We run warehouses in which whole shelving racks are carried to the picking stations.
We need a low-profile lifting mobile robot that drives under a rack, lifts it and carries it there.

1. Volume and cost: 1,000 robots a year, at a works cost of no more than 8,000 euros each.
2. Payload: 1,000 kg including the rack. Its centre may lie 100 mm off the robot's middle in any direction and 1 m above the floor.
3. Racks: 1.2 m square, on four corner legs with 1,000 mm clear between them both ways. The underside is 285 mm above the floor. The load rests on two beams 900 mm apart, which lie across the robot as it drives in.
4. The robot must turn on the spot under a lifted rack while the rack keeps its heading.
5. Lifting: rack feet at least 25 mm clear of the floor, within 5 s. Life of 400,000 racks lifted and set down, with the load normally within 50 mm of the middle sideways.
6. Travel: at least 1.3 m/s laden, and a stop from full speed within 2 m.
7. Floors: indoor concrete with steps and joints up to 4 mm, and wet patches after cleaning.
8. Guidance: code labels on the floor, and one under the centre of each rack.
9. Energy: 48 V, one 8 h shift. Our docks have two sprung contacts 44 mm apart, 148 mm above the floor, for 15 A.
10. Own mass: 200 kg at most, for our mezzanines.
11. Safety to ISO 3691-4: it sees obstacles ahead, stops when touched at either end, and has a stop button at each end.
12. The covers bear a hand leaning on them with 300 N.

---

**What the rack leaves us**

The rack's underside is at 285 mm. I set the lowered height at 260 mm, which leaves 25 mm for driving in. A 60 mm stroke brings the top to 320 mm and the rack 35 mm off its feet.

The legs' inner corners lie 707 mm from the rack's centre. A body 1150 mm long and 820 mm wide, with R150 corners, turns within a radius of 618 mm, so it can spin between them.

The labels above and below the centre decide the most. Two cameras stand back to back on the turn axis, so nothing else may occupy the middle of the robot.

**Lifting around an open centre**

A central column is ruled out. Four upright ball screws would fit in the 169 mm between floor plate and lift frame, but they need four nuts, their bearings and a belt loop round the cameras. The cost aim speaks for two scissors driven by one horizontal screw.

The links are 160 mm between end pins and rise from 25 to 53 degrees. Payload and lifted parts weigh 1063 kg, or 10.4 kN. The screw's force is greatest at the start: 10.4 / tan 25.2° = 22 kN. A 32 x 10 ball screw then needs 22,200 x 0.010 / (2π x 0.9) = 39 N m. A 750 W servo with a 32:1 reducer gives 2.39 x 32 x 0.92 = 70 N m, and the jaw coupling bears 75 N m. At a mean 19 mm/s the stroke takes 3.2 s.

A motor for each scissor would have to be kept in step with the other. Instead, a 45 x 5 mm torque tube is welded between the two outer links, so both sides rise together under a load that stands to one side. Four hardened 30 mm posts, each in two spaced bushes, keep the frame upright. I estimate 180 MPa in a post in a hard stop, still to be tested.

**Grip with a tonne aboard, and with nothing**

Laden, the robot weighs about 1230 kg. Braking at 0.8 m/s² takes 980 N at the tyres, which calls for about 3.3 kN on the two wheels at a friction of 0.3. Springs alone cannot supply that: the empty robot weighs only 2.2 kN and would be lifted off its casters. Wheels fixed to the chassis would hang free over a dip.

So each wheel shares a steel rocker with a front caster. The pivot lies 300 mm from the wheel and 130 mm from the caster, and grip grows with the payload. A spring of about 1.1 kN, 197 mm behind the pivot, adds to it. Together they put about 3.4 kN on the wheels. The rocker swings 1.9 degrees each way, which is 10 mm at the wheel.

The wheels are 180 mm across, with a TPU tyre on a cast iron hub. At 160 rpm they give 1.5 m/s. Each 750 W motor with its 20:1 reducer gives 2.39 x 20 x 0.92 = 44 N m, or 490 N at the tread.

**A plate that turns and can be seen through**

A crossed roller bearing of 115 mm bore carries the plate and leaves the upper camera its view. A 1.2 m square rack of 1000 kg has an inertia of 240 kg m². Turning it at 0.8 rad/s² takes 192 N m. A 400 W servo, a 40:1 reducer and a 22:132 gear pair give 1.27 x 240 x 0.88 = 268 N m.

The beams load the plate 450 mm from its middle. At the edge of the solid centre, 183 mm out, the moment is 4.9 kN x 0.267 m = 1310 N m. A 10 mm steel plate would bear it at about 100 MPa, but weighs nearly 60 kg. I choose a ribbed A356 casting 24 mm deep, at an estimated 24 kg. At 1,000 a year sand casting suits it; a die for a piece a metre long would not pay. The top, the hub seat and the bores are milled. With the load centred I estimate 96 MPa and 4.7 mm of droop at the ends, both to be tested. Set 100 mm towards one beam, it puts 6.6 kN there in a stop, or 129 MPa. That calls for temper T6 (yield 165 MPa), which the model doesn't name yet.

**Holding the thrust in flat steel**

The screw pushes along the floor, so the chassis is a weldment of laser-cut steel, mostly S355, on a 5 mm floor plate. It needs no large tooling, which serves the cost aim. Two taper roller bearings pass the thrust to an aluminium lift bed, which bears on shoulders of two gussets at the screw's height. Floor and lift pads close the path to the scissors' fixed pivots. Rail beds, gusset seats and shoulders are milled from above after welding, in one setting, because welding moves them. The estimate is 135 MPa at rated load and 230 MPa with the lift stalled.

**A skin from few moulds**

Shell, wheel arch, bumper and bumper rail each serve both ends or both sides, turned round. That halves those tools. The covers are injection-moulded ABS: at this volume the bosses, recesses and screw wells come out of the tool. The sides lean 2 degrees, which is also their draft. Steel splash walls stand behind the wheels and collars round the front casters. Acrylic panes close the openings at both cameras.

**Stopping and supply**

A safety scanner with a 3 m field looks ahead. Contact ribbons lie inside both bumpers, and each end panel has a stop button. On a stop the drives brake at 0.8 m/s²: from 1.5 m/s that takes 1.9 s and 1.4 m. After 2.2 s the safety unit cuts torque and closes the holding brakes.

The 48 V, 30 Ah pack lies across the rear, near the charging contacts. Power cables run along the left main rib and signals along the right. The turn motor's loom hangs in a slack loop for the lift, then runs outside the right rib. The plate carries no wiring, so it can turn endlessly.

**Building it and getting back in**

The welded chassis takes casters and rockers first, then the lift bed, screw, rails and posts. The scissors are joined on the bench and lowered in as one. Electronics and battery follow. The lift frame, built aside with its bearing and turn motor, drops over the posts and is pinned to the links. Skin and plate come last. Each top cover has four screws outside the plate's edge and slides off lengthwise under the lowered plate.

**Check against the brief**

1. Cost: not costed. One lift motor, shared moulds and a flat-plate weldment serve it. It must be priced against your 8,000 euros before release.
2. Payload: drives and lift are sized for 1000 kg. A load set toward one rear corner brings that caster close to its 400 kg rating, and setting off adds to it. The rear casters must therefore be a stronger type, rated with setting off and a 4 mm step under one of them included; it may stand taller. To be tested.
3. Rack fit: met. 25 mm above, 90 mm each side.
4. Turning under the rack: met. 618 mm against 707 mm, with 268 N m for the plate.
5. Lift: the time is met, 3.2 s. About 30 mm stays under the feet after the plate's droop with a centred load; to be tested with the load off the middle, as frame and chassis bend too. Life: with the load 50 mm aside, a lower carriage sees an equivalent load of an estimated 17 kN. (17.2 / 17)³ x 50 km / 0.098 m per rack gives about 530,000 racks. With the load always 100 mm aside it falls to about 280,000. Your 400,000 allow only 18.7 kN, so the carriage's load must be measured. Weld and plate fatigue is to be worked out, bush wear to be tested.
6. Speed: met, 1.5 m/s. Stopping: 1.4 m by calculation. A load set aft takes weight off the wheels, so this is to be tested on wet floors.
7. Steps: the rockers have the travel, but the 75 mm casters are the limit. From rest at a 4 mm step, two abreast need 0.5 x 4.3 = 2.2 kN of push, and the wheels grip with 3.4 x 0.3 = 1.0 kN: missed. The control must back off and cross it rolling, to be tested laden, as is spray on the electrics.
8. Labels: both cameras look along the turn axis, 72 mm above the floor and 73 to 108 mm below the rack. Reading at these distances is to be tested.
9. Shift: 1440 Wh allows a mean of 180 W over 8 h. Electronics and open wheel brakes take about 85 W of it, the converter's loss included; the drives' share must be worked out from your routes, then tested. The dock contacts are met: 44 mm apart, 148 mm up.
10. Mass: missed. The robot weighs an estimated 229 kg. The steel of chassis, rockers and lift must lose 29 kg, and whatever the changes under 2 and 11 add; which parts can be thinner has to be worked out, and the empty robot must still hold its casters down against the springs.
11. Safety: the functions are there, conformity is to be tested. The rear has only a contact edge with a few millimetres of give, so reversing must be slow. The drives need a monitored limit of 0.03 m/s for it: braking at 0.8 m/s² then takes 0.03² / (2 x 0.8) = 0.6 mm, and the other 2.4 mm of 3 mm leave the stop circuit 80 ms to react, which is to be tested. The gap between plate and deck closes from 70 to 10 mm as the plate comes down, and needs assessing. Contact strips on the deck under the plate's edge must stop the lift and raise it again at a touch, and the plate may come down only in line with them and slowly enough to stop within their overtravel, which is to be tested.
12. Hand load: to be tested on the covers.

The model below still lacks the changes under 2, 7, 10 and 11, and the plate's temper. I release no robot before all five are done.

design.py (build123d, millimetres) builds the pieces and their assembly, and ends with product, the parts list, where each made piece names the folder of its shop programs. Its other words: bodies: what moves as one, the first standing still; joins: how the copies of a body hold; joints: a tree, each at 0 in the pose drawn; stops: copies that meet at the end of a range; loops: pins that close a linkage; couples: gears, screws, belts and cables; rolls: how it runs on the floor; springs: their two ends; order: each copy with the way it comes from, and how far; show: about six seconds of the product at work; along: threaded on before the wire is fixed; bends: pressed aside as the other moves; carries: the load of its use; yearly: how many are made in a year; spec: the ratings, loads, sizes and flows of such a product; turn: leaves its place by turning; drives: what moves each axis; tools: tool points with their payload; unit: two parts of one bought reducer or screw; harnesses: wires and cables with their ends, holds and runs, cut to length. Part 1 of 5:

FILE: design.py
"""Low-profile lifting mobile robot, 1000 kg class: two driven wheels on rockers, a scissor lift and a turning plate.

The front faces -y and the robot's left is +x. The origin lies on the floor, midway between the drive wheels.
"""

import functools
import math

from build123d import *


SIDES = (1, -1)


def tan(angle):
    return math.tan(math.radians(angle))


def circle_of(pcd, count, start=0, centre=(0, 0)):
    return [(centre[0] + u, centre[1] + v) for u, v in (polar(pcd / 2, start + 360 * k / count) for k in range(count))]


def corners(size, centre=(0, 0)):
    """The corners of a rectangle; two points if one side is 0."""
    return list(dict.fromkeys((centre[0] + i * size[0] / 2, centre[1] + j * size[1] / 2) for i in SIDES for j in SIDES))


# ---- Skin: one plan outline, set in further as it rises
HALF_W, NOSE, END_R, CORNER_R = 407, 570, 1100, 150
CORNER_X = HALF_W - CORNER_R
END_ANGLE = math.degrees(math.asin(CORNER_X / (END_R - CORNER_R)))
CORNER_Y = (END_R - CORNER_R) * math.cos(math.radians(END_ANGLE)) - (END_R - NOSE)
SKIN_Z, SILL_Z, WAIST_Z, BROW_Z, CREASE_Z, DECK_Z = 68, 88, 188, 200, 204, 222
LEAN, SHOULDER, BLEND_R = 2, 27, 9
WALL, PANEL_WALL, SEAM, DRAFT, EDGE_DRAFT = 4, 3.5, 0.6, 1.5, 0.6
SHUT_OFF = 3  # the lean of edges along which a mould's halves slide shut
ROOT_R, PANEL_COVE_R, ARCH_COVE_R = 1, 1.75, 1.5  # inside corners: a quarter wall behind a crisp edge, where more would sink, else half a wall
PANEL_X, WAIST_R = 360, 6  # half width of the fascia and of the rear panel; the shell's top corner beside them
SCOOP_X, SCOOP_Y, SCOOP_Z, SCOOP_FLARE = 84, 558, 132, 35
FACET_X, FACET_Z, FACET_SLOPE = 92, 201, 47  # the flat in the shoulder above each scoop
SHELL_LIP, LUG_R, LUG_X, LUG_YS = 24, 13, 366, (140, 350)
SILL_R, SILL_LIP, SILL_T, SILL_RIB, SILL_SCREW_INSET, SILL_ANGLES, SILL_BOSS = 10, 15, 3, 3, 20, (-12.5, -4, 4, 12.5), (17, 19)  # flange, ribs and bosses behind the sill
COVER_SCREW_X, COVER_SCREW_YS, COVER_SEAT_Z, COVER_WELL_D = 391, (140, 350), 207, 11  # set out into the shoulder, where a key passes the plate's edge
COVER_BOSS_D, INSERT = 11.4, (6, 8)
NOSE_FIELD, FIELD_DEPTH = (130, 34, 54), 1  # the sunk field on the front cover: half width, and its edges from the nose
WELL_GAP, WELL_R = 7, 16  # the covers' opening round the lift

# ---- Fascia and rear panel. A recess: x, z, width, height, corner radius, its floor's y, flare across. The first of each panel lies in the scoop
SLOT_Y, FUNNEL_Y, STOP_Y, BUTTON_Y, LAMP_Y, DISPLAY_Y = 500, 528, 516, 558, 551, 542
STOP_X, STOP_Z, EYE_Z = -274, 143, 166
BUTTON_X, BUTTON_Z, LAMP_X, PORT_D = 117, 148, 172, 8
PANEL_SCREW_X, PANEL_SCREW_ZS, PANEL_WELL = 234, (101, 133), (9, 9, 4.5)
DISPLAY_X, DISPLAY_Z, DISPLAY_GLASS, DISPLAY_HOLES = -160, 143, (96, 58), (106, 58)
CHARGE_Z, CHARGE_PITCH, CHARGE_PAD, CHARGE_HOLES = 148, 44, (28, 36), 100
STOP_HOLE, BUTTON_HOLE, EYE_HOLE, SCANNER_NOTCH = 16.2, 16.2, 32.4, 58
KEY_FIELDS = tuple((s * 158, BUTTON_Z, 120, 32) for s in SIDES)  # sunk round each button and its neighbour: x, z, width, height
LABEL_FIELDS, FASCIA_SEAM_X = ((148, DISPLAY_Z, 72, 64),), 306
SWITCH_X, SWITCH_Y, SWITCH, SWITCH_KNOB, SWITCH_HOLES = 282, 512, (48, 48, 40), (28, 16), (36, 36)
STOP_RECESS = (STOP_X, STOP_Z, 46, 46, 23, STOP_Y, DRAFT)
SCANNER_SLOT, SLOT_WINGS = (0, 107.5, 420, 27, 3, SLOT_Y, DRAFT), (0, 101, 620, 14, 3, SLOT_Y, DRAFT)
FASCIA_RECESSES = (
    (0, EYE_Z, 72, 58, 4, FUNNEL_Y, 53),  # camera funnel
    SCANNER_SLOT,
    STOP_RECESS,
    *((s * LAMP_X, BUTTON_Z, 14, 14, 7, LAMP_Y, DRAFT) for s in (1, -1)),
    *((s * BUTTON_X, BUTTON_Z, 24, 24, 12, BUTTON_Y, DRAFT) for s in (1, -1)),
    *((s * PANEL_SCREW_X, PANEL_SCREW_ZS[1], *PANEL_WELL, SLOT_Y, DRAFT) for s in (1, -1)))
REAR_RECESSES = (
    (0, CHARGE_Z, 120, 72, 4, FUNNEL_Y, 25),  # charging bay
    STOP_RECESS,
    (DISPLAY_X, DISPLAY_Z, 116, 70, 4, DISPLAY_Y, DRAFT),
    (SWITCH_X, STOP_Z, 50, 50, 6, SWITCH_Y, DRAFT),
    *((s * PANEL_SCREW_X, z, *PANEL_WELL, SLOT_Y, DRAFT) for s in (1, -1) for z in PANEL_SCREW_ZS))
LIGHT_X, LIGHT_W, LIGHT_ZS, LIGHT_LAND = 337, 19, (92, 207), 3
LENS_PROUD, LENS_SUNK, BOND_LINE, LENS_WINDOW_ZS = 1.2, 1.3, 0.08, (97, 194)
LIGHT_BOARD, LIGHT_BOARD_Y, LIGHT_BOSS_ZS, LIGHT_BOSS_D = (16, 96), 490, (105, 186), 5.8
LIGHT_HOLES, LIGHT_PILOTS = (0, LIGHT_BOSS_ZS[1] - LIGHT_BOSS_ZS[0]), (17.5, 14)
STOP_DEPTH, EYE_DEPTH, BUTTON_DEPTH, LAMP_DEPTH, DISPLAY_CASE = 28, 30, 26, 18, (114, 66, 14)  # behind the panel

# ---- Wheels and arches
WHEEL_D, WHEEL_W, WHEEL_X, TYRE_T, TYRE_R = 180, 50, 355, 8, 5
AXLE_Z = WHEEL_D / 2
WHEEL_SEAT, WHEEL_WEB, WHEEL_RIM, WHEEL_DISH_R = 30, 10, 8, 47
WHEEL_PILOT, WHEEL_PCD, WHEEL_SCREWS = 30, 68, 8
CAP_SIZE, CAP_T = (46, 32), 2.5
CAP_SPIGOT, CAP_LIP, CAP_BARB, CAP_BEAD, CAP_FINGER, CAP_NOTCH = 5.7, 3.5, 0.5, 0.3, 7, (3, 6, 1)
ARCH_R, ARCH_IN_R, ARCH_CROWN_R, ARCH_WALL = 125, 103, 109, 3
ARCH_XS, ARCH_FOOT_Z, ARCH_SCREW = (378, 404, 410), 30, (107, 52)

# ---- Bumpers, on the chassis rim
CLEARANCE, FLOOR_T, RIM_INSET, RIM_T, RIM_TOP = 25, 5, 10, 4, 67
EDGE_BREAK, HOLE_BREAK = 0.5, 0.3  # on the edges and hole mouths of floor and plate that a hand meets
FLOOR_Z, RIM_X = CLEARANCE + FLOOR_T, HALF_W - RIM_INSET
BUMPER_Z, BUMPER_H, BUMPER_T, BUMPER_WALL, BUMPER_RIB, BUMPER_ANGLE = 46, 40, 15, 2.5, 3, 78
EDGE_NECK, EDGE_HEAD, EDGE_ANGLE, RIBBON = (20, 2.5), (26, 2), 74, (16, 4)  # carrier rail and switch ribbon
STRIKER_W, STRIKER_GAP = 3, 0.3  # the rib inside the bumper that presses the ribbon

# ---- Lifting plate
HEIGHT, MAT_T, PLATE_Z = 260, 4, 232
PLATE_H = HEIGHT - MAT_T - PLATE_Z
PLATE_PLAN = (385, 515, 160)  # half width, half length, corner radius
SIGHT_D, PLATE_PCD, PLATE_SCREWS, PLUG_D = 110, 200, 8, 25
LABEL, LABEL_Y = (110, 76), 402
PLATE_SKIN, PLATE_RIM, PLATE_RIB, PLATE_RIBS, CAST_DRAFT, CAST_R, PLATE_EDGE_R = 6, 7, 7, 32, 3, 3, 1
PLATE_BOSS_R, PLATE_RING, PLATE_RELIEF = 183, (327, 333), 1  # the plate is solid out to the hub's rim
PLATE_STAGGER = 24  # every other web of the ring is set in, so that no crossing with a rib freezes late
PLATE_ROOTS = (11, 20)  # width at the hub of the ribs that run across and lengthwise
SPIGOT_D, SPIGOT_H, PLATE_SINK, PANE_T, PANE_SEAT = 120, 4, 13, 3, 2
LINER_T, LINER_INSET, LINER_BORE, LINER_BOSS_D, LINER_SCREWS = 0.8, 3, 378, 14, circle_of(730, 8, 22.5)  # the sheet that closes the ribs
LINER_Z = PLATE_Z + PLATE_RELIEF - LINER_T

# ---- Chassis weldment
WELL_X, WELL_Y = 318, 96  # the floor's cut-out for a wheel
RIB_X, RIB_T, RIB_YS, RIB_TOP = 200, 6, (-339, 494), 113
CROWN_X, CROWN_FOOT_X, CROWN_Z, PORTAL_X = 68, 100, 160, 55  # the two front walls arch over the lift's drive
MOTOR_WALL_Y, MOTOR_WALL_T, THRUST_WALL_Y, THRUST_WALL_T = -331, 8, -218, 10  # rear faces
ANCHOR_Y, ANCHOR_T, ANCHOR_TOP = 108, 8, 95
BAY_YS, BAY_TOP = (280, 494), 60
GUSSET_X, GUSSET_T, GUSSET_ZS, GUSSET_YS, GUSSET_RELIEF = 56, 15, (78, 94), (-305, -243), 2  # the lift bed's seat and the top of its shoulder; the seat's ends
OUTRIGGER_T, OUTRIGGER_NOTCH, OUTRIGGER_END = 6, (300, 327, 358, 54), (378, 100)
OUTRIGGER_YS = (THRUST_WALL_Y - THRUST_WALL_T, MOTOR_WALL_Y - OUTRIGGER_T)  # front faces
CHEEK_XS, CHEEK_T, CHEEK_R, CHEEK_TAIL = (268, 362), 10, 23, 30
PAD_X, PAD_Y, PAD_T, PAD_STOCK = 132, 214, 9, 12  # the beds are milled into the stock after welding
PAD_BED_X, PAD_BED_YS, PAD_CUTTER, PAD_CLAMPS = 199, (14, 103), 20, [(180, -100), (180, -20), (150, 130)]
SPLASH_T, SPLASH_XS, SPLASH_Y, SPLASH_TOP, COLLAR_T, COLLAR_TOP = 2, (314, 390), 102, 150, 1.5, 86
SILL_POST, SILL_POST_T = (27, 36), 8  # its back and heel from the skin
PAD_Z = FLOOR_Z + PAD_T
FLOOR_SIGHT_D, FLOOR_WINDOW, TIE_SLOT, TIE_BAR = 96, (350, 170), (14, 6), 6
RIB_TIES, BAY_TIES = (-300, -160, -50, 60, 170, 285, 365, 440), (-120, -10, 70, 150)
MOTOR_WALL_TIES, THRUST_TIES, ANCHOR_TIES = (-178, -45, 45, 130), (130, 35, -35, -120), (-90, 90)
OUTRIGGER_TIES, ACCESS_D = (228, 288), 10
BRACKET_T, BRACKET_YS, BRACKET_SCREWS, BRACKET_Z = 5, (128, 362), ((200, 47), (290, 47)), 36
BRACKET_R, BRACKET_LEG, POST_XS = 10, 25, (-25, 15)
RIB_WINDOW, RIB_WINDOW_YS, WALL_WINDOW, WINDOW_R = (70, 36), (-275, 225, 365, 440), (84, 36), 16
RIB_WINDOW_Z, WALL_WINDOW_AT = FLOOR_Z + 34, ((RIB_X + GUSSET_X + GUSSET_T) / 2, FLOOR_Z + 36)

# ---- Casters and rockers
CASTER_X, CASTER_Y, CASTER_H, CASTER_ROOM = 282, 400, 105, 144
FRONT_CASTER_X, FRONT_CASTER_Y = 292, -430  # their top plates lie lengthwise
CASTER_PLATE, CASTER_HOLES, CASTER_RACE = (100, 85, 8), (80, 60), 70
CASTER_D, CASTER_W, CASTER_BLADE, CASTER_TRAIL, CASTER_AXLE = 75, 25, 13, 20, 15
BRIDGE_T, BRIDGE_SPAN, BRIDGE_END = 8, 148, 332
# Laden, the rockers' leverage and their springs put 3.4 kN on the wheels: grip for the rated torque on a friction of 0.3, and for 1.1 m/s2 on 0.4
# The rear casters stay down with 1000 kg up to 315 ahead of the middle, or 240 in a stop at 0.8 m/s2 with its centre 1 m up; beyond that the chassis leans on the buffers
ROCKER_X, ROCKER_T, ROCKER_Y, ROCKER_SWING = 335, 15, -300, 1.9  # 10 each way at the wheel
ROCKER_HEAD_R, ROCKER_LOW, SHANK_ZS, ROCKER_TOP = 68, 33, (61, 113), 160
CASTER_PAD_XS, CASTER_PAD_T, CASTER_PAD_TAIL = (248, 358), 12, 38
BOSS_D, BOSS_L, BOSS_X = 42, 80, 280
GATE_Y, GATE_T, GATE_W, GATE_POST, GATE_WINDOW = -103, 12, 36, 14, (80, 44)  # the stop rib, in whose gate the rocker swings
SPRING_WIRE, SPRING_D, SPRING_COILS, SPRING_FREE, SPRING_FITTED = 5, 30, 9, 100, 76  # 45 N/mm, 1090 N; the empty robot keeps its casters down against it
SEAT_FLANGE, SEAT_PILOT, SEAT_STEM_D, SEAT_PEG = (32, 3), (19, 6), 14, (8, 8)
SEAT_STEM = round((SPRING_FITTED - (GATE_Y + SEAT_STEM_D / 2 - ROCKER_Y) * tan(ROCKER_SWING)) / 2, 1)
BUFFER, BUFFER_Y = (40, 30), -150
KEEPER = (GATE_W + 2 * GATE_POST, SEAT_FLANGE[0], 10)
KEEPER_HOLES = (GATE_W + GATE_POST, 0)
SPRING_Z = SHANK_ZS[1] + SEAT_FLANGE[1]
GATE_SILL, GATE_TOP = round(SHANK_ZS[0] - (GATE_Y + GATE_T / 2 - ROCKER_Y) * tan(ROCKER_SWING) - 0.03, 2), SPRING_Z + SPRING_FITTED + SEAT_FLANGE[1]
MOTOR_TILT = 8

# ---- Right-angle servo gearmotors: frame, flange, its thickness, pilot, its height, flange to motor axis, motor's end
WHEEL_GEAR, WHEEL_GEAR_HOLES = (80, 100, 12, 90, 38, 65, 205), corners((80, 80))
LIFT_GEAR, LIFT_GEAR_HOLES = (80, 106, 10, 70, 4, 105, 205), corners((92, 92))
TURN_GEAR, TURN_GEAR_HOLES = (60, 68, 10, 64, 4, 95, 175), circle_of(79, 4, 45)
TURN_FLANGE, TURN_PILOT, TURN_FLANGE_HOLES = (40, 11), (16, 6), circle_of(31.5, 8)  # bolt circle of ISO 9409-1-31.5
OUTPUT_FLANGE_D, LIFT_SHAFT, LEAD_BOX = 86, (20, 38), (22, 12, 18)

# ---- Scissor lift
STROKE, OVERRUN = 60, 2
LINK_L, LINK_T, LINK_EYE_R, LINK_WAIST_R, LINK_RISE = 160, 15, 18, 26, 68
INNER_X, OUTER_X, PIVOT_Y = 152, 168, 60
END_PIN, MID_PIN, BUSH_WALL, PIN_PLAY, PIN_HEAD = 20, 25, 1.5, 0.04, 3
BUSH_PRESS, RACE_PRESS, PIN_PRESS, SLIP = 0.05, 0.02, 0.03, 0.04  # interference of wrapped bushes, bearing cups and pins; play of a slip fit
CLIP_GROOVES, CLIP_T = {20: 19, 25: 23.9}, 1.2  # DIN 471
RAIL_W, RAIL_H, RAIL_L, RAIL_Y, RAIL_PITCH, RAIL_SINK = 15, 13, 140, -60, 60, 5.3  # profile rail 15
CARRIAGE, CARRIAGE_BODY_L, CARRIAGE_HOLES = (47, 79.4, 24), 63, (38, 30)  # long flanged carriage, ISO 12090-1
FORK_W, FORK_GAP, FORK_R, FORK_PIN_H, FORK_BASE, FORK_L = 29, 15.6, 17, 22, 6, 42
FORK_DEPTH, FORK_END, FORK_END_R, LEAD_IN = LINK_EYE_R + 1, -23, 5.5, 0.5
PIVOT_L, PIVOT_BASE, PIVOT_HOLES, PIVOT_DOWELS = 80, 12, (30, 62), (0, 62)
TUBE_D, TUBE_WALL, TUBE_L, TUBE_EYE_R = 45, 5, 2 * OUTER_X - LINK_T, 28  # the torque tube; the outer links' lower eyes leave a land for its welds
PIVOT_LUG_X, PIVOT_LUG_T, PIVOT_PIN_L = 8, 18, 35  # the lug's inner face, from the middle of its link
DOWEL_D, DOWEL_L, DOWEL_PLAY = 10, 20, 0.02
PUSH_L, PUSH_H, PUSH_PITCH = 40, 42, 22
PIN_H = CARRIAGE[2] + FORK_PIN_H
LOW_PIN_Z = PAD_Z + PIN_H
HIGH_PIN_Z = LOW_PIN_Z + LINK_RISE
SLIDER_Y, TRIP_Y = (PIVOT_Y - math.sqrt(LINK_L**2 - (LINK_RISE + lift)**2) for lift in (0, STROKE + OVERRUN / 2))
CROSSHEAD_Y, CROSSHEAD_T, CROSSHEAD_END_T, CROSSHEAD_H, CROSSHEAD_XS = SLIDER_Y - PUSH_L, 45, 22, 76, (36, 100, 128)
CROSSHEAD_SINK = (14, 8)
SCREW_D, SCREW_LEAD, SCREW_L, JOURNAL, BEARING_SEAT, DRIVE_END = 32, 10, 154, (25, 68), 59, (20, 28)
NUT_D, NUT_L, NUT_FLANGE = 50, 90, (80, 62, 12)  # DIN 69051 form B
NUT_HOLES = [polar(65 / 2, a) for a in (0, 45, 135, 180, 225, 315)]
SCREW_STOP, SCREW_TANG, STOP_SCREW = (46, 9), (24, 3), 10  # the stop sits on two flats of the screw's end
STOP_SLOT = (SCREW_TANG[0] + 0.1, SCREW_TANG[1] + 0.2)
TAPER_OD, TAPER_T, TAPER_CONE, TAPER_CUP, TAPER_CORNER, TAPER_ANGLE = 62, 18.25, 17, 13, 1.5, 28.8  # 31305, the steep series
TAPER_ROLLER, TAPER_ROLLERS, TAPER_WEB = 8.6, 13, 6
SEAL, SEAL_SUNK, SEAL_COLLAR_L, NIPPLE_AT = (40, TAPER_OD, 7), 1, 9, 11.2  # DIN 3760 AS
SHOULDER_Y, CUP_SEAT = -193, SEAL_COLLAR_L + TAPER_T
HOUSING_D, HOUSING_L, HOUSING_FLANGE, HOUSING_HOLES = 74, 2 * CUP_SEAT + TAPER_WEB, (99, 10), circle_of(87, 4, 45)
BED_SIZE, BED_YS, BED_WALLS, BED_POCKET_R = 104, (MOTOR_WALL_Y - MOTOR_WALL_T, -238), (12, 8, 15), 12  # walls: side, front and rear
BED_L, BED_WING_Y = BED_YS[1] - BED_YS[0], GUSSET_YS[0] - BED_YS[0]
BED_SCREWS, BED_HOLE, BED_THREAD = corners((2 * GUSSET_X + GUSSET_T, 38), (0, -274)), 8.4, 17  # ISO 273, fine
COUPLING_D, COUPLING_L, COUPLING_Y, KEY_PITCH = 55, 66, -296, 40
NUT_TRAVEL = SHOULDER_Y + SCREW_L - (CROSSHEAD_Y - CROSSHEAD_T - NUT_FLANGE[2] + NUT_L)
TOP_STOP = round(math.sqrt(LINK_L**2 - (PIVOT_Y - SLIDER_Y - NUT_TRAVEL)**2) - LINK_RISE, 1)  # the lift at which the nut meets the screw's stop
# Each post runs in two spaced bushes; the four share the load's pitch and roll with the scissors
GUIDE_X, GUIDE_Y, GUIDE_D, GUIDE_TOP, GUIDE_PLAY, GUIDE_PRESS, GUIDE_SCREW = 165, 175, 30, 220, 0.06, 0.03, 10
FOOT_H, FOOT_FLANGE, FOOT_BOSS, FOOT_FLOOR, FOOT_PILOT, FOOT_HOLES = 30, (66, 8), 41, 5, (32, 4), circle_of(53, 4, 45)
GUIDE_BUSH, BUSH_SPAN = (34, 25), 58
BUSH_Z = PAD_Z + FOOT_H + OVERRUN
HANGER_STEP = BUSH_SPAN + GUIDE_BUSH[1] + 1
HANGER_D, HANGER_BORE, HANGER_FLANGE, HANGER_SPIGOT, HANGER_HOLES = 48, 40, (70, 8), (46, 5), circle_of(59, 4, 45)

# ---- Lift frame and turntable
FRAME_X, FRAME_YS, FRAME_T, FRAME_R = 205, (-212, 274), 9.5, 8
SKIM, FRAME_LANDS, TOOLING_HOLES = 0.5, (128.5, 196), corners((220, 0), (0, -120))  # the underside is faced beyond this x and y
FRAME_Z = HIGH_PIN_Z + PIN_H
FRAME_WINDOWS = (((230, 44), [(0, -170)]), ((130, 40), [(115, 238), (-115, 238)]), ((64, 62), [(85, 163), (-85, 163)]))
GUARD_T, GUARD_R, GUARD_GAP, GUARD_SCREW_X, GUARD_SCREW_YS = 1.2, 2, 4, 42, (-190, 0, 190)  # no fingertip enters the gap, ISO 13857
GUARD_ZS = (156, LINER_Z - GUARD_GAP)
SLEW_BORE, SLEW_OD, SLEW_H, SLEW_PITCH, SLEW_PCDS, SLEW_SCREWS, SLEW_SINK = 115, 240, 28, 178, (139, 217), 12, 8.6
CUP_D, CUP_BORE, CUP_FLOOR = 256, 194, 12
HUB_T, HUB_BORE, HUB_RELIEF, HUB_STEP, HUB_D, HUB_SINK = 18, 104, 2, 6, 372, 9
HUB_Z = PLATE_Z - HUB_T
SLEW_Z = HUB_Z - SLEW_H
MODULE, RING_TEETH, PINION_TEETH, BACKLASH = 3, 132, 22, 0.15
PINION_Y = MODULE * (RING_TEETH + PINION_TEETH) / 2
RING_Z, RING_T, RING_BORE, RING_PCD, RING_SCREWS, RING_SINK = 211, 17, 340, 356, 8, 6.5
PINION_Z, PINION_T, PINION_SINK = FRAME_Z + TURN_FLANGE[1], 18, (9.5, 5.5)
HOME_AT, HOME_L, HOME_GAP = (0, 150), 30, 1.2

# ---- Electrics. A cased unit: its middle, then length, width and height
CAMERA_Z, CAMERA_BRIDGE, CAMERA_BRIDGE_T, CAMERA_FEET = 144, (136, 70, 98), 4, (172, 44)
CODE_CAMERA, CODE_CAMERA_HOLES, CODE_SOCKET_Z = (56, 56, 44), [(36, 12), (-36, -12)], 16
SCANNER_Y, SCANNER, SCANNER_TOP, SCANNER_PLATE = 522, (80, 60, 54), 119, (118, 44, 3)
SCANNER_HOLES, SCANNER_FEET = (60, 0), (104, 0)
BATTERY_Y, BATTERY, TRAY_T, TRAY_LIP = 384, (370, 190, 160), 1.5, 24
STRAP_W, STRAP_T, STRAP_X, STRAP_SCREW_X, STRAP_PAD = 44, 3, 209, 226, (40, 40, 5)
STRAP_PAD_PITCH, STRAP_GAP = 310, 3.5  # the foam pads are squeezed to the gap
STRAP_TIES, STRAP_SLOT, STRAP_SLOT_PITCH = (186, 62, -62, -186), (9, 4), 14
BATTERY_TOP = FLOOR_Z + TRAY_T + BATTERY[2]
EAR, EAR_T = 11, 4
DRIVE_AT, DRIVE = (266, -162), (86, 92, 52)
CONVERTER_AT, CONVERTER = (135, -275), (92, 64, 34)
SAFETY_AT, SAFETY = (-135, -275), (96, 76, 34)
COMPUTER_AT, COMPUTER = (-322, 268), (104, 88, 40)
RADIO_AT, RADIO = (-CASTER_X, CASTER_Y), (76, 44, 26)
CONTACTOR_AT, CONTACTOR = (236, 268), (56, 42, 56)
SPEAKER_AT, SPEAKER, SOUND_HOLE = (120, -516), (54, 54, 32), 7
LIMIT_X, LIMIT, LIMIT_HOLES, LIMIT_SLOT, LIMIT_SINK = 28, (34, 16, 15), (0, 9), 5, 3.2
# Both trip halfway into the overrun. The upper one sees the crosshead's edge; the lower one looks up at the bearing cup, as the crosshead hardly moves there
LIMIT_Y, LOW_LIMIT_X, LOW_LIMIT_RANGE = TRIP_Y - PUSH_L, 48, 2
LOW_LIMIT_Z = SLEW_Z - CUP_FLOOR - OVERRUN / 2 - LOW_LIMIT_RANGE - LIMIT[1] / 2
BOARD_T, BOARD_HOLE, BOARD_LIFT = 1.6, 3.2, 10
CONTROL_AT, CONTROL_BOARD, CONTROL_HOLES = (-130, -412), (140, 124), (128, 112)
POWER_AT, POWER_BOARD, POWER_HOLES = (323, 265), (116, 92), (104, 80)
FUSES, FUSE_PEG = ((-22, -16), (10, -16), (40, 4)), 2.4  # holders for ATO blade fuses
BUS_PLUGS, SUPPLY_PLUG, MONITOR_PLUG, FASCIA_PLUG, SPEAKER_PLUG = [(-50 + 20 * k, 44) for k in range(4)], (46, 44), (-56, 24), (-20, -46), (50, -46)
PACK_PLUG, CONTACTOR_PLUG, FEED_PLUGS, CONVERTER_PLUG = (26, 32), (-40, 12), [(x - 3.6, -36) for x, _ in FUSES[:2]], (37.5, -30)
CONTROL_WINDOWS = (((15, 16), [*BUS_PLUGS, SUPPLY_PLUG]), ((16, 11), [MONITOR_PLUG]), ((31, 11), [FASCIA_PLUG]), ((12, 11), [SPEAKER_PLUG]))
POWER_WINDOWS = (((23.5, 12.5), [PACK_PLUG, *FEED_PLUGS]), ((12.5, 23.5), [CONTACTOR_PLUG]), ((14, 9), [CONVERTER_PLUG]), ((8, 22), FUSES))
HOOD_WALL, HOOD_GAP, HOOD_R, HOOD_WELL, CONTROL_ROOM, POWER_ROOM = 2, 1.5, 3, (7, 1.6), 12, 19  # a well's bore and wall; the room above each board
CHARGE_FUSE, CHARGE_FUSE_AT = (34, 18, 16), (-68, 92)  # on the pack's rear face: x and height
CHARGE_BLOCK, CHARGE_PAD_T, CHARGE_PAD_HOLES = (116, 52, 10), 8, (0, 20)
RIBBON_TAIL_X, EDGE_SCREW_ANGLES = -90, (8, 40, 70)
LOOM_CLIP_YS, LOOM_CLIP_Z, LOOM_D, CLIP_WALL = (170, 30), 80, 11, 1.2
CLIP_REACH, CLIP_THREAD, GATE_CLIPS, WALL_CLIPS, MOTOR_CLIP_X = LOOM_D / 2 + 8, 7, (238, 289), (-137, -125), 19


# ======== Shared sketches and features

LOW = (Align.CENTER, Align.CENTER, Align.MIN)
HIGH = (Align.CENTER, Align.CENTER, Align.MAX)
UP, DOWN, LEFT, RIGHT, FRONT, BACK = (0, 0, 1), (0, 0, -1), (1, 0, 0), (-1, 0, 0), (0, -1, 0), (0, 1, 0)
CLEAR = {3: 3.4, 4: 4.5, 5: 5.5, 6: 6.6, 8: 9, 10: 11}  # ISO 273, medium
LOOSE = {4: 5.5, 5: 6.6}  # in large mouldings, which scatter against the weldment
PITCH = {3: 0.5, 4: 0.7, 5: 0.8, 6: 1, 8: 1.25, 10: 1.5}


def at(x, y, z, way=UP, across=None):
    """The place whose z axis points along way, and whose x axis points along across."""
    return Location(Plane((x, y, z), across or (BACK if abs(way[0]) == 1 else LEFT), way))


def block(xs, ys, zs, mode=Mode.ADD):
    with Locations((sum(xs) / 2, sum(ys) / 2, sum(zs) / 2)):
        Box(*(abs(b - a) for a, b in (xs, ys, zs)), mode=mode)


def disc(d, z0, z1, spots=((0, 0),), mode=Mode.ADD):
    with Locations(*[(x, y, min(z0, z1)) for x, y in spots]):
        Cylinder(d / 2, abs(z1 - z0), align=LOW, mode=mode)


def pierce(d, spots=((0, 0),)):
    """Round holes in the open sketch."""
    with Locations(*spots):
        Circle(d / 2, mode=Mode.SUBTRACT)


def window(size, r, spots):
    """Rounded openings in the open sketch."""
    with Locations(*spots):
        RectangleRounded(*size, r, mode=Mode.SUBTRACT)


def blind_threads(d, depth, places):
    """Tapped to that depth and drilled four pitches further."""
    core, drilled = (d - PITCH[d]) / 2, depth + 4 * PITCH[d]
    with Locations(*places):
        Cylinder(d / 2, depth, align=HIGH, mode=Mode.SUBTRACT)
        Cylinder(core, drilled, align=HIGH, mode=Mode.SUBTRACT)


def lead_ins(part, *bores):
    """Chamfers the mouths of the bores of these diameters."""
    chamfer([e for e in part.edges().filter_by(GeomType.CIRCLE) if e.is_closed and round(2 * e.radius, 3) in bores], LEAD_IN)


def outline(points, r=0):
    with BuildSketch() as sketch:
        with BuildLine():
            Polyline(*points, close=True)
        make_face()
        if r:
            fillet(sketch.vertices(), r)
    return sketch.sketch


def turned(points, mode=Mode.ADD):
    """Revolves a half section of (radius, z) about z. A third number chamfers that corner."""
    section = []
    for before, p, after in zip(points[-1:] + points[:-1], points, points[1:] + points[:1]):
        here = Vector(p[:2])
        section += [here + (Vector(q[:2]) - here).normalized() * p[2] for q in (before, after)] if len(p) > 2 else [here]
    revolve(Plane.XZ * outline(section), Axis.Z, mode=mode)


# ======== Skin

def plan(inset=0, half_w=HALF_W, nose=NOSE, corner=CORNER_R):
    """Straight sides, bowed ends and round corners."""
    with BuildSketch() as sketch:
        Rectangle(2 * (half_w - inset), 2 * END_R)
        for s in SIDES:
            with Locations((0, s * (END_R - nose))):
                Circle(END_R - inset, mode=Mode.INTERSECT)
        fillet(sketch.vertices(), corner - inset)
    return sketch.sketch


def recess(x, z, w, h, r, floor, flare, grow=0):
    """The room of a drafted recess in the front end, grown by a wall."""
    with BuildPart() as room:
        for y in (floor - grow, NOSE + WALL):
            out = grow + (y - floor) * tan(DRAFT)
            wide = grow / math.cos(math.radians(flare)) + (y - floor) * tan(flare) if flare != DRAFT else out
            with BuildSketch(Plane.XZ.offset(y)):
                with Locations((x, z)):
                    Circle(r + out) if w == 2 * r else RectangleRounded(w + 2 * wide, h + 2 * out, r + out)
        loft(ruled=True)
    return room.part


def scoop(wall=0):
    return recess(0, DECK_Z, 2 * SCOOP_X, 2 * (DECK_Z - SCOOP_Z), WALL, SCOOP_Y, SCOOP_FLARE, wall)


@functools.cache
def hull(wall=0):
    """The leaning sides, the shoulder and the deck."""
    mitre = wall * tan(22.5)
    rows = ((0, SKIN_Z), ((CREASE_Z - mitre - SKIN_Z) * tan(LEAN), CREASE_Z - mitre), (SHOULDER + mitre - wall, DECK_Z - wall))
    with BuildPart() as body:
        loft([Pos(0, 0, z) * plan(inset + wall) for inset, z in rows], ruled=True)
        fillet([e for e in body.edges().filter_by(Plane.XY) if e.center().Z > WAIST_Z], BLEND_R - wall)
    return body.part


@functools.cache
def skin(wall=0):
    """The body's outside as one solid, or what lies a wall inside it."""
    with BuildPart() as body:
        add(hull(wall))
        add([scoop(wall), Rot(0, 0, 180) * scoop(wall)], mode=Mode.SUBTRACT)
    return body.part


def arch_opening(mode=Mode.SUBTRACT):
    with BuildSketch(Plane.YZ) as opening:
        with Locations((0, AXLE_Z)):
            Circle(ARCH_R + SEAM)
        y, z = polar(ARCH_R + SEAM, SHUT_OFF)
        foot = y + (AXLE_Z + z) * tan(SHUT_OFF)
        add(outline([(-foot, 0), (foot, 0), (y, AXLE_Z + z), (-y, AXLE_Z + z)]))
    extrude(opening.sketch, 2 * HALF_W, both=True, mode=mode)


def panel_field(z0, z1, less, mode):
    """The strip of the front end that an end panel fills; it widens over the shell's round top corner."""
    waist = PANEL_X - less
    low, high = waist - (WAIST_Z - z0) * tan(EDGE_DRAFT), waist - (z1 - WAIST_Z) * tan(SHUT_OFF)
    half = [(low, z0), (waist, WAIST_Z + less), (waist + WAIST_R + 1, WAIST_Z + less), (high + WAIST_R + 1, z1)]
    field = outline(half + [(-x, z) for x, z in half[::-1]]).face()
    field = field.fillet_2d(WAIST_R + less, [v for v in field.vertices().group_by(Axis.Y)[1] if abs(v.X) < waist + 1])
    field = field.fillet_2d(SILL_R - less, field.vertices().group_by(Axis.Y)[0])
    extrude(Plane.XZ.offset(CORNER_Y) * field, 2 * CORNER_R, FRONT, mode=mode)


def on_rim(angle, z, out=0):
    """The place on the front rim where it faces that angle off straight ahead; z points outward."""
    turn, side = abs(angle), math.copysign(1, angle)
    centre, r = ((0, END_R - NOSE), END_R) if turn < END_ANGLE else ((side * CORNER_X, -CORNER_Y), CORNER_R)
    x, y = polar(r - RIM_INSET + out, angle - 90)
    return at(centre[0] + x, centre[1] + y, z, (*polar(1, angle - 90), 0), UP)


LUGS = [(s * LUG_X, -y) for s in SIDES for y in LUG_YS]
COVER_SCREWS = [(s * COVER_SCREW_X, -y) for s in SIDES for y in COVER_SCREW_YS]
SILL_SCREWS = [tuple(on_rim(angle, 0, RIM_INSET - SILL_SCREW_INSET).position)[:2] for angle in SILL_ANGLES]
SILL_SEAT_Z, BOSS_TOP = SILL_Z - SILL_BOSS[1], COVER_SEAT_Z - WALL


def drafted(d, z0, z1, spots, mode=Mode.ADD):
    """Bosses or wells that are d across at z0 and widen toward z1."""
    h = abs(z1 - z0)
    with Locations(*[at(x, y, z0, UP if z1 > z0 else DOWN) for x, y in spots]):
        Cone(d / 2, d / 2 + h * tan(EDGE_DRAFT), h, align=LOW, mode=mode)


def shell_body():
    with BuildPart() as body:
        add(skin())
        block((-END_R, END_R), (-END_R, 0), (SKIN_Z, WAIST_Z), Mode.INTERSECT)
        panel_field(SILL_Z, DECK_Z, 0, Mode.SUBTRACT)
        drafted(9, SILL_SEAT_Z + WALL, SILL_Z, SILL_SCREWS, Mode.SUBTRACT)
    return body.part


def make_shell():
    """The orange band from arch to arch: two flanks with a lip, lugs and the cover's bosses, and the flanged sill under the end panel."""
    with BuildPart() as under_sill:
        add(hull(WALL))
        split(bisect_by=Plane.XY.offset(SILL_Z - SILL_T), keep=Keep.BOTTOM)
        fillet(under_sill.edges().group_by(Axis.Z)[-1], ROOT_R)
    with BuildPart() as flange:
        with BuildSketch(Plane.XY.offset(SILL_Z)):
            with Locations((0, -NOSE)):
                Rectangle(2 * (PANEL_X - 2 * SILL_R), 2 * CORNER_R)
            add(plan(SILL_LIP), mode=Mode.SUBTRACT)
        extrude(amount=-2 * SILL_T)
        add(under_sill.part, mode=Mode.SUBTRACT)
    with BuildPart() as room:
        add(hull(WALL))
        split(bisect_by=Plane.XY.offset(WAIST_Z - WALL), keep=Keep.BOTTOM)
        fillet(room.edges().group_by(Axis.Z)[-1], ROOT_R)
        with BuildSketch(Plane.XY.offset(SKIN_Z)):
            add(plan(SHELL_LIP))
            with Locations(*[(math.copysign(HALF_W, x), y) for x, y in LUGS]):
                SlotCenterToCenter(2 * (HALF_W - LUG_X), 2 * LUG_R, mode=Mode.SUBTRACT)
        extrude(amount=DECK_Z)
        add(flange.part, mode=Mode.SUBTRACT)
        drafted(SILL_BOSS[0], SILL_SEAT_Z, SILL_Z, SILL_SCREWS, Mode.SUBTRACT)
        with BuildSketch(Plane.XY.offset(SILL_Z - 1)):
            with Locations(*[Location(spot, angle) for spot, angle in zip(SILL_SCREWS, SILL_ANGLES)]):
                Rectangle(SILL_RIB, SILL_SCREW_INSET, align=(Align.CENTER, Align.MAX))
        extrude(amount=2 - SILL_BOSS[1], taper=EDGE_DRAFT, mode=Mode.SUBTRACT)
    with BuildPart() as shell:
        add(shell_body())
        add(room.part, mode=Mode.SUBTRACT)
        arch_opening()
        disc(LOOSE[5], SILL_Z, DECK_Z, LUGS, Mode.SUBTRACT)
        disc(LOOSE[4], SKIN_Z, SILL_Z, SILL_SCREWS, Mode.SUBTRACT)
        drafted(COVER_BOSS_D, BOSS_TOP, WAIST_Z, COVER_SCREWS)
        drafted(CLEAR[5], WAIST_Z, BOSS_TOP, COVER_SCREWS, Mode.SUBTRACT)
        disc(INSERT[0], BOSS_TOP - INSERT[1], BOSS_TOP, COVER_SCREWS, Mode.SUBTRACT)
    return shell.part


def facet(wall=0):
    """The room over the flat in the front shoulder, grown by a wall."""
    floor = Plane((0, -SCOOP_Y, FACET_Z), LEFT, (0, *polar(1, 90 + FACET_SLOPE)))
    with BuildPart() as room:
        with BuildSketch(floor.offset(-wall)):
            Rectangle(2 * FACET_X + wall, 3 * SHOULDER)
        extrude(amount=SHOULDER, taper=-SCOOP_FLARE)
    return room.part


@functools.cache
def cover_body():
    with BuildPart() as body:
        add(skin())
        add(facet(), mode=Mode.SUBTRACT)
        drafted(COVER_WELL_D, COVER_SEAT_Z, HEIGHT, COVER_SCREWS, Mode.SUBTRACT)
    return body.part


def cover(well_y, lights):
    """With its four screws out, it slides off lengthwise from under the lowered plate."""
    with BuildPart() as room:
        add(skin(WALL))
        add(facet(WALL), mode=Mode.SUBTRACT)
        drafted(COVER_WELL_D + 6, BOSS_TOP, DECK_Z, COVER_SCREWS, Mode.SUBTRACT)
    with BuildPart() as hood:
        add(cover_body())
        add(room.part, mode=Mode.SUBTRACT)
        block((-END_R, END_R), (-END_R, -2 * SEAM), (WAIST_Z + SEAM, HEIGHT), Mode.INTERSECT)
        panel_field(SILL_Z, BROW_Z + SEAM, 0, Mode.SUBTRACT)
        arch_opening()
        with BuildSketch():
            RectangleRounded(2 * (FRAME_X + WELL_GAP), 2 * (well_y + WELL_GAP), WELL_R)
        extrude(amount=HEIGHT, mode=Mode.SUBTRACT)
        disc(LOOSE[5], WAIST_Z, HEIGHT, COVER_SCREWS, Mode.SUBTRACT)
        for x in lights:  # the lenses run up into the shoulder
            block((x - LIGHT_W / 2 - SEAM, x + LIGHT_W / 2 + SEAM), (-END_R, -CORNER_Y), (WAIST_Z, LIGHT_ZS[1] + SEAM), Mode.SUBTRACT)
    return hood.part


def nose_field():
    half, near, far = NOSE_FIELD
    with BuildPart() as field:
        with BuildSketch(Plane.XY.offset(DECK_Z)) as strip:
            add(plan(near))
            add(plan(far), mode=Mode.SUBTRACT)
            with Locations((0, -NOSE)):
                Rectangle(2 * half, NOSE, mode=Mode.INTERSECT)
            fillet(strip.vertices(), 3)
        extrude(amount=-FIELD_DEPTH)
    return field.part


def make_front_cover():
    with BuildPart() as hood:
        add(cover(-FRAME_YS[0], (LIGHT_X, -LIGHT_X)))
        add(nose_field(), mode=Mode.SUBTRACT)
    return hood.part


def make_rear_cover():
    return cover(FRAME_YS[1], ())


def lens_outline(side, draft=EDGE_DRAFT):
    with BuildPart() as prism:
        with BuildSketch(Plane.XZ.offset(LIGHT_BOARD_Y - WALL)):
            with Locations((side * LIGHT_X, sum(LIGHT_ZS) / 2)):
                Rectangle(LIGHT_W, LIGHT_ZS[1] - LIGHT_ZS[0])
        extrude(amount=NOSE - LIGHT_BOARD_Y, taper=draft)
    return prism.part


def lens_face(side, draft=EDGE_DRAFT, sunk=LENS_SUNK):
    with BuildPart() as face:
        add(lens_outline(side, draft))
        add(skin(-LENS_PROUD), mode=Mode.INTERSECT)
        add(skin(sunk), mode=Mode.SUBTRACT)
    return face.part


def sunk_field(sizes, wall):
    """The room of a shallow field that follows the bowed front, grown by a wall."""
    with BuildPart() as field:
        add(recess(*sizes, 3, FUNNEL_Y, DRAFT, wall))
        add(skin(FIELD_DEPTH + wall), mode=Mode.SUBTRACT)
    return field.part


def coved_recess(sizes, wall):
    """Its floor is rounded into its sides, unless a screw's head fills it."""
    with BuildPart() as room:
        add(recess(*sizes, wall))
        if sizes == SCANNER_SLOT:
            add(recess(*SLOT_WINGS, wall))
            if wall:
                fillet(room.edges(Select.NEW).filter_by_position(Axis.Z, SLOT_WINGS[1], DECK_Z), PANEL_COVE_R)
        if sizes[2:5] != PANEL_WELL:
            fillet(room.faces().sort_by(Axis.Y)[-1].edges(), PANEL_COVE_R + wall if sizes[-1] == DRAFT else max(PANEL_COVE_R, wall))
    return room.part


@functools.cache
def panel_body(recesses, fields, wall=0):
    """The front end with its recesses, or the room a wall behind it, where their roots are rounded."""
    bay, *others = (coved_recess(sizes, wall) for sizes in recesses)
    with BuildPart() as wells:
        add(others)
    with BuildPart() as body:
        add(hull(wall))
        block((-END_R, END_R), (-END_R, -CORNER_Y - WALL), (SKIN_Z + 1, DECK_Z - 2 * WALL), Mode.INTERSECT)
        add(wells.part, mode=Mode.SUBTRACT)
        if wall:
            fillet(body.edges(Select.NEW), ROOT_R)
        add(scoop(wall), mode=Mode.SUBTRACT)
        add(bay, mode=Mode.SUBTRACT)
        if wall:
            fillet(body.edges(Select.NEW), ROOT_R)
        add([sunk_field(sizes, wall) for sizes in fields], mode=Mode.SUBTRACT)
    return body.part


def end_panel(recesses, holes, fields):
    """With its outline and round holes, before it is hollowed."""
    with BuildPart() as panel:
        add(panel_body(recesses, fields))
        panel_field(SILL_Z + SEAM, BROW_Z, SEAM, Mode.INTERSECT)
        with BuildSketch(Plane.XZ):
            for x, z, d in (*holes, (STOP_X, STOP_Z, STOP_HOLE), *((s * PANEL_SCREW_X, z, LOOSE[4]) for s in SIDES for z in PANEL_SCREW_ZS)):
                with Locations((x, z)):
                    Circle(d / 2)
        extrude(amount=END_R, mode=Mode.SUBTRACT)
    return panel.part


def scanner_notch():
    """The scanner's hood stands up through the slot's floor."""
    with BuildPart() as room:
        with BuildSketch(Plane.XY.offset(SCANNER_TOP + 1)):
            with Locations((0, -SCANNER_Y + SCANNER_NOTCH / 2)):
                SlotCenterToCenter(SCANNER_NOTCH, SCANNER_NOTCH, rotation=90)
        extrude(amount=-SCANNER_TOP, taper=-1)
    return room.part


@functools.cache
def solid_fascia():
    holes = [(0, EYE_Z, EYE_HOLE), *((s * x, BUTTON_Z, d) for s in SIDES for x, d in ((LAMP_X, PORT_D + 0.2), (BUTTON_X, BUTTON_HOLE)))]
    with BuildPart() as seams:  # between the controls and the lights
        for s in SIDES:
            block((s * FASCIA_SEAM_X - SEAM, s * FASCIA_SEAM_X + SEAM), (-NOSE, -SLOT_Y), (PANEL_SCREW_ZS[0], CREASE_Z))
        add(skin(SEAM), mode=Mode.SUBTRACT)
    with BuildPart() as fascia:
        add(end_panel(FASCIA_RECESSES, holes, KEY_FIELDS))
        add(seams.part, mode=Mode.SUBTRACT)
        add(scanner_notch(), mode=Mode.SUBTRACT)
        for s in SIDES:
            add(lens_face(s, -EDGE_DRAFT, LENS_SUNK + BOND_LINE), mode=Mode.SUBTRACT)
            half = LIGHT_W / 2 - LIGHT_LAND
            block((s * LIGHT_X - half, s * LIGHT_X + half), (-END_R, 0), LENS_WINDOW_ZS, Mode.SUBTRACT)
    return fascia.part


def make_fascia():
    with BuildPart() as fascia:
        add(solid_fascia())
        add(panel_body(FASCIA_RECESSES, KEY_FIELDS, PANEL_WALL), mode=Mode.SUBTRACT)
    return fascia.part


@functools.cache
def solid_rear_panel():
    holes = [*((x, z, CLEAR[3]) for x, z in corners(DISPLAY_HOLES, (DISPLAY_X, DISPLAY_Z))), *((s * CHARGE_HOLES / 2, CHARGE_Z, CLEAR[4]) for s in SIDES),
             (SWITCH_X, STOP_Z, SWITCH_KNOB[0] + 1), *((x, z, CLEAR[4]) for x, z in corners(SWITCH_HOLES, (SWITCH_X, STOP_Z)))]
    with BuildPart() as panel:
        add(end_panel(REAR_RECESSES, holes, LABEL_FIELDS))
        with BuildSketch(Plane.XZ):
            with Locations((DISPLAY_X, DISPLAY_Z)):
                RectangleRounded(DISPLAY_GLASS[0] + 1, DISPLAY_GLASS[1] + 1, 1)
            with Locations((0, CHARGE_Z)):
                RectangleRounded(CHARGE_PITCH + CHARGE_PAD[0] + 8, CHARGE_PAD[1] + 8, 3)
        extrude(amount=END_R, mode=Mode.SUBTRACT)
    return panel.part


def make_rear_panel():
    with BuildPart() as panel:
        add(solid_rear_panel())
        add(panel_body(REAR_RECESSES, LABEL_FIELDS, PANEL_WALL), mode=Mode.SUBTRACT)
    return panel.part


def make_left_lens():
    """A diffusing strip with two bosses for its light board."""
    seats = [at(LIGHT_X, -LIGHT_BOARD_Y, z, FRONT) for z in LIGHT_BOSS_ZS]
    with BuildPart() as lens:
        with Locations(*seats):
            Cone(LIGHT_BOSS_D / 2, LIGHT_BOSS_D / 2 + 30 * tan(EDGE_DRAFT), 30, align=LOW)
        add(skin(), mode=Mode.INTERSECT)
        add(lens_face(1))
        for seat, depth in zip(seats, LIGHT_PILOTS):  # for 2.9 tapping screws
            with Locations(seat):
                Cone(1.25, 1.25 - depth * tan(EDGE_DRAFT), depth, align=LOW, mode=Mode.SUBTRACT)
    return lens.part


def make_right_lens():
    with BuildPart() as lens:
        mirror(make_left_lens(), Plane.YZ)
    return lens.part

def arch_end(height, z, mode=Mode.SUBTRACT):
    """What lies under that height above the floor, from the rim's face to z; its edge leans."""
    y = height - AXLE_Z
    extrude(Plane.YZ * outline([(-2 * ARCH_R, 0), (y, 0), (y + abs(z) * tan(SHUT_OFF), z), (-2 * ARCH_R, z)]), 2 * ARCH_R, both=True, mode=mode)


def arch_body():
    inner, edge, crown = (x - RIM_X for x in ARCH_XS)
    with BuildPart() as body:
        turned([(ARCH_R, inner), (ARCH_R - 0.6, edge), (ARCH_CROWN_R, crown), (ARCH_IN_R + 0.3, crown), (ARCH_IN_R, 0), (ARCH_IN_R, inner)])
        fillet(body.edges().filter_by(GeomType.CIRCLE).filter_by_position(Axis.Z, edge, crown), 2)
        with Locations(*[(s * ARCH_SCREW[0], ARCH_SCREW[1] - AXLE_Z, ARCH_WALL) for s in SIDES]):
            Cone(4.2, 4.5, crown, align=LOW, mode=Mode.SUBTRACT)
        arch_end(ARCH_FOOT_Z, crown + 1)
    return body.part


def make_wheel_arch():
    """About the axle; z = 0 lies on the chassis rim."""
    inner, edge, crown = (x - RIM_X for x in ARCH_XS)
    screws = [(s * ARCH_SCREW[0], ARCH_SCREW[1] - AXLE_Z) for s in SIDES]
    with BuildPart() as room:
        turned([(ARCH_R - ARCH_WALL, inner), (ARCH_R - 0.6 - ARCH_WALL, edge - 2.2), (ARCH_CROWN_R - 0.6, crown - ARCH_WALL),
                (ARCH_IN_R + ARCH_WALL, crown - ARCH_WALL), (ARCH_IN_R + ARCH_WALL - 0.2, 0), (ARCH_IN_R - 1, 0), (ARCH_IN_R - 1, inner)])
        fillet(room.edges().filter_by(GeomType.CIRCLE).filter_by_position(Axis.Z, 1, crown), ARCH_COVE_R)
        with Locations(*screws):
            Cone(6, 6.3, crown, align=LOW, mode=Mode.SUBTRACT)
    with BuildPart() as arch:
        add(arch_body())
        add(room.part, mode=Mode.SUBTRACT)
        arch_end(SKIN_Z, inner)
        disc(CLEAR[4], 0, crown, screws, Mode.SUBTRACT)
    return arch.part


def round_the_nose(section, angle):
    """Sweeps a section of (distance out from the rim, height) round the front end, to that angle on each corner."""
    on_rim = Plane((0, RIM_INSET - NOSE, 0), FRONT, RIGHT) * section
    bow, corner = Axis((0, END_R - NOSE, 0), UP), Axis((CORNER_X, -CORNER_Y, 0), UP)
    with BuildPart() as strip:
        revolve(on_rim.rotate(bow, END_ANGLE), corner, angle - END_ANGLE)
        mirror(about=Plane.YZ)
        revolve(on_rim.rotate(bow, -END_ANGLE), bow, 2 * END_ANGLE)
    return strip.part


def bumper_section(wall=0):
    """Three ribs; with a wall, the hollow behind them, with its mouth and the striker."""
    half, root, rib = BUMPER_H / 2 - wall, BUMPER_T - BUMPER_RIB - wall, BUMPER_H / 6
    back = EDGE_NECK[1] if wall else 0
    with BuildSketch() as section:
        with BuildLine():
            Polyline((root, half), (back, half), (back, -half), (root, -half))
            for a, b in ((-half, -rib), (-rib, rib), (rib, half)):
                ThreePointArc((root, a), (root + BUMPER_RIB, (a + b) / 2), (root, b))
        make_face()
        if wall:
            Rectangle(2 * back, EDGE_NECK[0])
            tip, w = back + EDGE_HEAD[1] + RIBBON[1] + STRIKER_GAP, STRIKER_W / 2
            add(outline([(tip, -w), (BUMPER_T, -w - 0.5), (BUMPER_T, w + 0.5), (tip, w)]), mode=Mode.SUBTRACT)
    return section.sketch


def make_bumper():
    with BuildPart() as bumper:
        add(round_the_nose(bumper_section(), BUMPER_ANGLE))
        add(round_the_nose(bumper_section(BUMPER_WALL), BUMPER_ANGLE - 1), mode=Mode.SUBTRACT)
    return bumper.part


HUB_R, HUB_FACE = WHEEL_D / 2 - TYRE_T, WHEEL_SEAT + WHEEL_WEB
HUB_SECTION = [(WHEEL_PILOT / 2, WHEEL_SEAT, 0.5), (WHEEL_DISH_R + 2, WHEEL_SEAT), (HUB_R - WHEEL_RIM - 6, HUB_FACE), (HUB_R - WHEEL_RIM - 1.5, HUB_FACE - 2),
               (HUB_R - WHEEL_RIM, 0), (HUB_R, 0), (HUB_R, WHEEL_W), (HUB_R - WHEEL_RIM - 10, WHEEL_W), (WHEEL_DISH_R, HUB_FACE),
               (WHEEL_PILOT / 2 - CAP_BARB, HUB_FACE), (WHEEL_PILOT / 2 - CAP_BARB, HUB_FACE - CAP_LIP), (WHEEL_PILOT / 2, HUB_FACE - CAP_LIP - CAP_BARB)]


def make_wheel_hub():
    """z = 0 is the wheel's inner face."""
    with BuildPart() as hub:
        turned(HUB_SECTION)
        disc(CLEAR[8], 0, WHEEL_W, circle_of(WHEEL_PCD, WHEEL_SCREWS), Mode.SUBTRACT)
    return hub.part


def make_tyre():
    with BuildPart() as tyre:
        disc(WHEEL_D, 0, WHEEL_W)
        fillet(tyre.edges().filter_by(GeomType.CIRCLE), TYRE_R)
        disc(WHEEL_D - 2 * TYRE_T, 0, WHEEL_W, mode=Mode.SUBTRACT)
    return tyre.part


def make_wheel_cap():
    """An oval plug: four fingers snap behind the lip of the hub's bore, and a blade goes into the notch under one end."""
    r, (reach, width, depth) = WHEEL_PILOT / 2 - CAP_BARB, CAP_NOTCH
    with BuildPart() as cap:
        turned([(r, 0), (r, -CAP_LIP), (r + CAP_BEAD, -CAP_LIP - CAP_BEAD), (r - 0.1, -CAP_SPIGOT), (r - 1, -CAP_SPIGOT), (r - 1.1, 0)])
        with BuildSketch():
            Rectangle(CAP_SIZE[0], CAP_FINGER)
            Rectangle(CAP_FINGER, CAP_SIZE[0])
        extrude(amount=-CAP_SPIGOT, taper=DRAFT, mode=Mode.INTERSECT)
        with BuildSketch():
            SlotOverall(*CAP_SIZE)
        extrude(amount=CAP_T)
        fillet(cap.edges().group_by(Axis.Z)[-1], CAP_T - 0.5)
        block((-CAP_SIZE[0], reach - CAP_SIZE[0] / 2), (-width / 2, width / 2), (0, depth), Mode.SUBTRACT)
    return cap.part


def plate_rib(*ends):
    """A drafted rib along x, between two ends of (x, width)."""
    deep = PLATE_H - PLATE_SKIN
    slope = deep * tan(CAST_DRAFT)
    with BuildPart() as rib:
        loft([Plane.YZ.offset(x) * outline([(-w / 2, 0), (w / 2, 0), (w / 2 + slope, deep), (-w / 2 - slope, deep)]) for x, w in ends], ruled=True)
    return rib.part


def ring_web(inset):
    """The ring's length from one rib to the next, set in by that much."""
    deep = PLATE_H - PLATE_SKIN
    slope, (inner, outer) = deep * tan(CAST_DRAFT), (r - inset for r in PLATE_RING)
    with BuildPart() as web:
        revolve(Plane.XZ * outline([(inner, 0), (outer, 0), (outer + slope, deep), (inner - slope, deep)]), Axis.Z, 360 / PLATE_RIBS)
    return web.part


@functools.cache
def plate_blank():
    """The ribbed plate before its bores are cut. A rack on two beams at its ends bends it with 1310 N m, which the solid middle carries across."""
    deep = PLATE_H - PLATE_SKIN
    slope, pitch = deep * tan(CAST_DRAFT), 360 / PLATE_RIBS
    ribs = [plate_rib((PLATE_BOSS_R - 5, root), (math.hypot(*PLATE_PLAN[:2]), PLATE_RIB - 2)) for root in PLATE_ROOTS]
    with BuildPart() as cells:
        loft([Pos(0, 0, z) * plan(inset, *PLATE_PLAN) for inset, z in ((PLATE_RIM, 0), (PLATE_RIM + slope, deep))], ruled=True)
        add([Rot(0, 0, pitch * k) * ribs[45 <= pitch * k % 180 <= 135] for k in range(PLATE_RIBS)], mode=Mode.SUBTRACT)
        add([Rot(0, 0, pitch * k) * ring_web(k % 2 * PLATE_STAGGER) for k in range(PLATE_RIBS)], mode=Mode.SUBTRACT)
        Cone(PLATE_BOSS_R, PLATE_BOSS_R + slope, deep, align=LOW, mode=Mode.SUBTRACT)
        with Locations(*LINER_SCREWS):
            Cone(LINER_BOSS_D / 2, LINER_BOSS_D / 2 + slope, deep, align=LOW, mode=Mode.SUBTRACT)
    with BuildPart() as plate:
        loft([Pos(0, 0, z) * plan((PLATE_H - z) * tan(CAST_DRAFT), *PLATE_PLAN) for z in (PLATE_RELIEF, PLATE_H)], ruled=True)
        fillet(plate.edges().group_by(Axis.Z)[0], PLATE_EDGE_R)
        disc(2 * PLATE_BOSS_R + 4, 0, PLATE_RELIEF)  # the seat on the hub
        add([cell.fillet(CAST_R, cell.edges().filter_by_position(Axis.Z, 1, PLATE_H)) for cell in cells.solids()], mode=Mode.SUBTRACT)
    return plate.part


def make_lifting_plate():
    with BuildPart() as plate:
        add(plate_blank())
        turned([(0, 0), (SPIGOT_D / 2, 0), (SPIGOT_D / 2, SPIGOT_H + 1), (SIGHT_D / 2, SPIGOT_H + 1, EDGE_BREAK),
                (SIGHT_D / 2, PLATE_H - EDGE_BREAK), (SIGHT_D / 2 + EDGE_BREAK, PLATE_H), (0, PLATE_H)], Mode.SUBTRACT)
        loft([Pos(0, 0, PLATE_H + z) * plan(EDGE_BREAK + z, *PLATE_PLAN) for z in (-PLATE_H - 1, 1)], ruled=True, mode=Mode.INTERSECT)  # the top edge's chamfer
        with Locations((0, 0, PLATE_H)):
            with PolarLocations(PLATE_PCD / 2, PLATE_SCREWS):
                CounterBoreHole(CLEAR[10] / 2, 9, PLATE_SINK)
        blind_threads(4, 10, [at(x, y, PLATE_RELIEF, DOWN) for x, y in LINER_SCREWS])
    return plate.part


def make_plate_liner():
    """Bonded and screwed under the ribs, so that only a smooth face turns over the guard."""
    with BuildPart() as liner:
        with BuildSketch():
            add(plan(LINER_INSET, *PLATE_PLAN))
            pierce(LINER_BORE)
            pierce(CLEAR[4], LINER_SCREWS)
        extrude(amount=LINER_T)
    return liner.part


def make_top_mat():
    with BuildPart() as mat:
        with BuildSketch():
            add(plan(1, *PLATE_PLAN))
            pierce(SIGHT_D)
            pierce(PLUG_D + 1, circle_of(PLATE_PCD, PLATE_SCREWS))
            window(LABEL, 4, [(0, LABEL_Y)])
        extrude(amount=MAT_T)
    return mat.part


def make_mat_plug():
    with BuildPart() as plug:
        disc(PLUG_D, 0, MAT_T)
    return plug.part


def make_sight_pane():
    """Closes the hub over the upper code camera, and the floor under the lower one."""
    with BuildPart() as pane:
        disc(SIGHT_D - 0.6, 0, PANE_T)
    return pane.part


# ======== Chassis

CASTERS = corners((2 * CASTER_X, 0), (0, CASTER_Y)) + corners((2 * FRONT_CASTER_X, 0), (0, FRONT_CASTER_Y))
ROCKER_MID = ROCKER_X + ROCKER_T / 2
BUFFERS = corners((2 * ROCKER_MID, 0), (0, BUFFER_Y))


def ears(size, centre=(0, 0), turn=False):
    """Where the screws of a cased unit stand: two, or four if it is wide."""
    pitch = (size[0] + EAR, size[1] - 2 * EAR if size[1] > 80 else 0)
    return corners(pitch[::-1] if turn else pitch, centre)


FLOOR_UNIT_SCREWS = [*(p for s in SIDES for p in ears(DRIVE, (s * DRIVE_AT[0], DRIVE_AT[1]))), *ears(CONVERTER, CONVERTER_AT), *ears(SAFETY, SAFETY_AT),
                     *ears(COMPUTER, COMPUTER_AT), *ears(CONTACTOR, CONTACTOR_AT, True), *ears(SPEAKER, SPEAKER_AT)]
BOARD_POSTS = corners(CONTROL_HOLES, CONTROL_AT) + corners(POWER_HOLES, POWER_AT)
LIMIT_SCREWS = [(LIMIT_X + x, LIMIT_Y) for x in LIMIT_HOLES]


def tie_slots(places, top):
    with Locations(*[(u, top - TIE_BAR - TIE_SLOT[1] / 2) for u in places]):
        SlotOverall(*TIE_SLOT, mode=Mode.SUBTRACT)
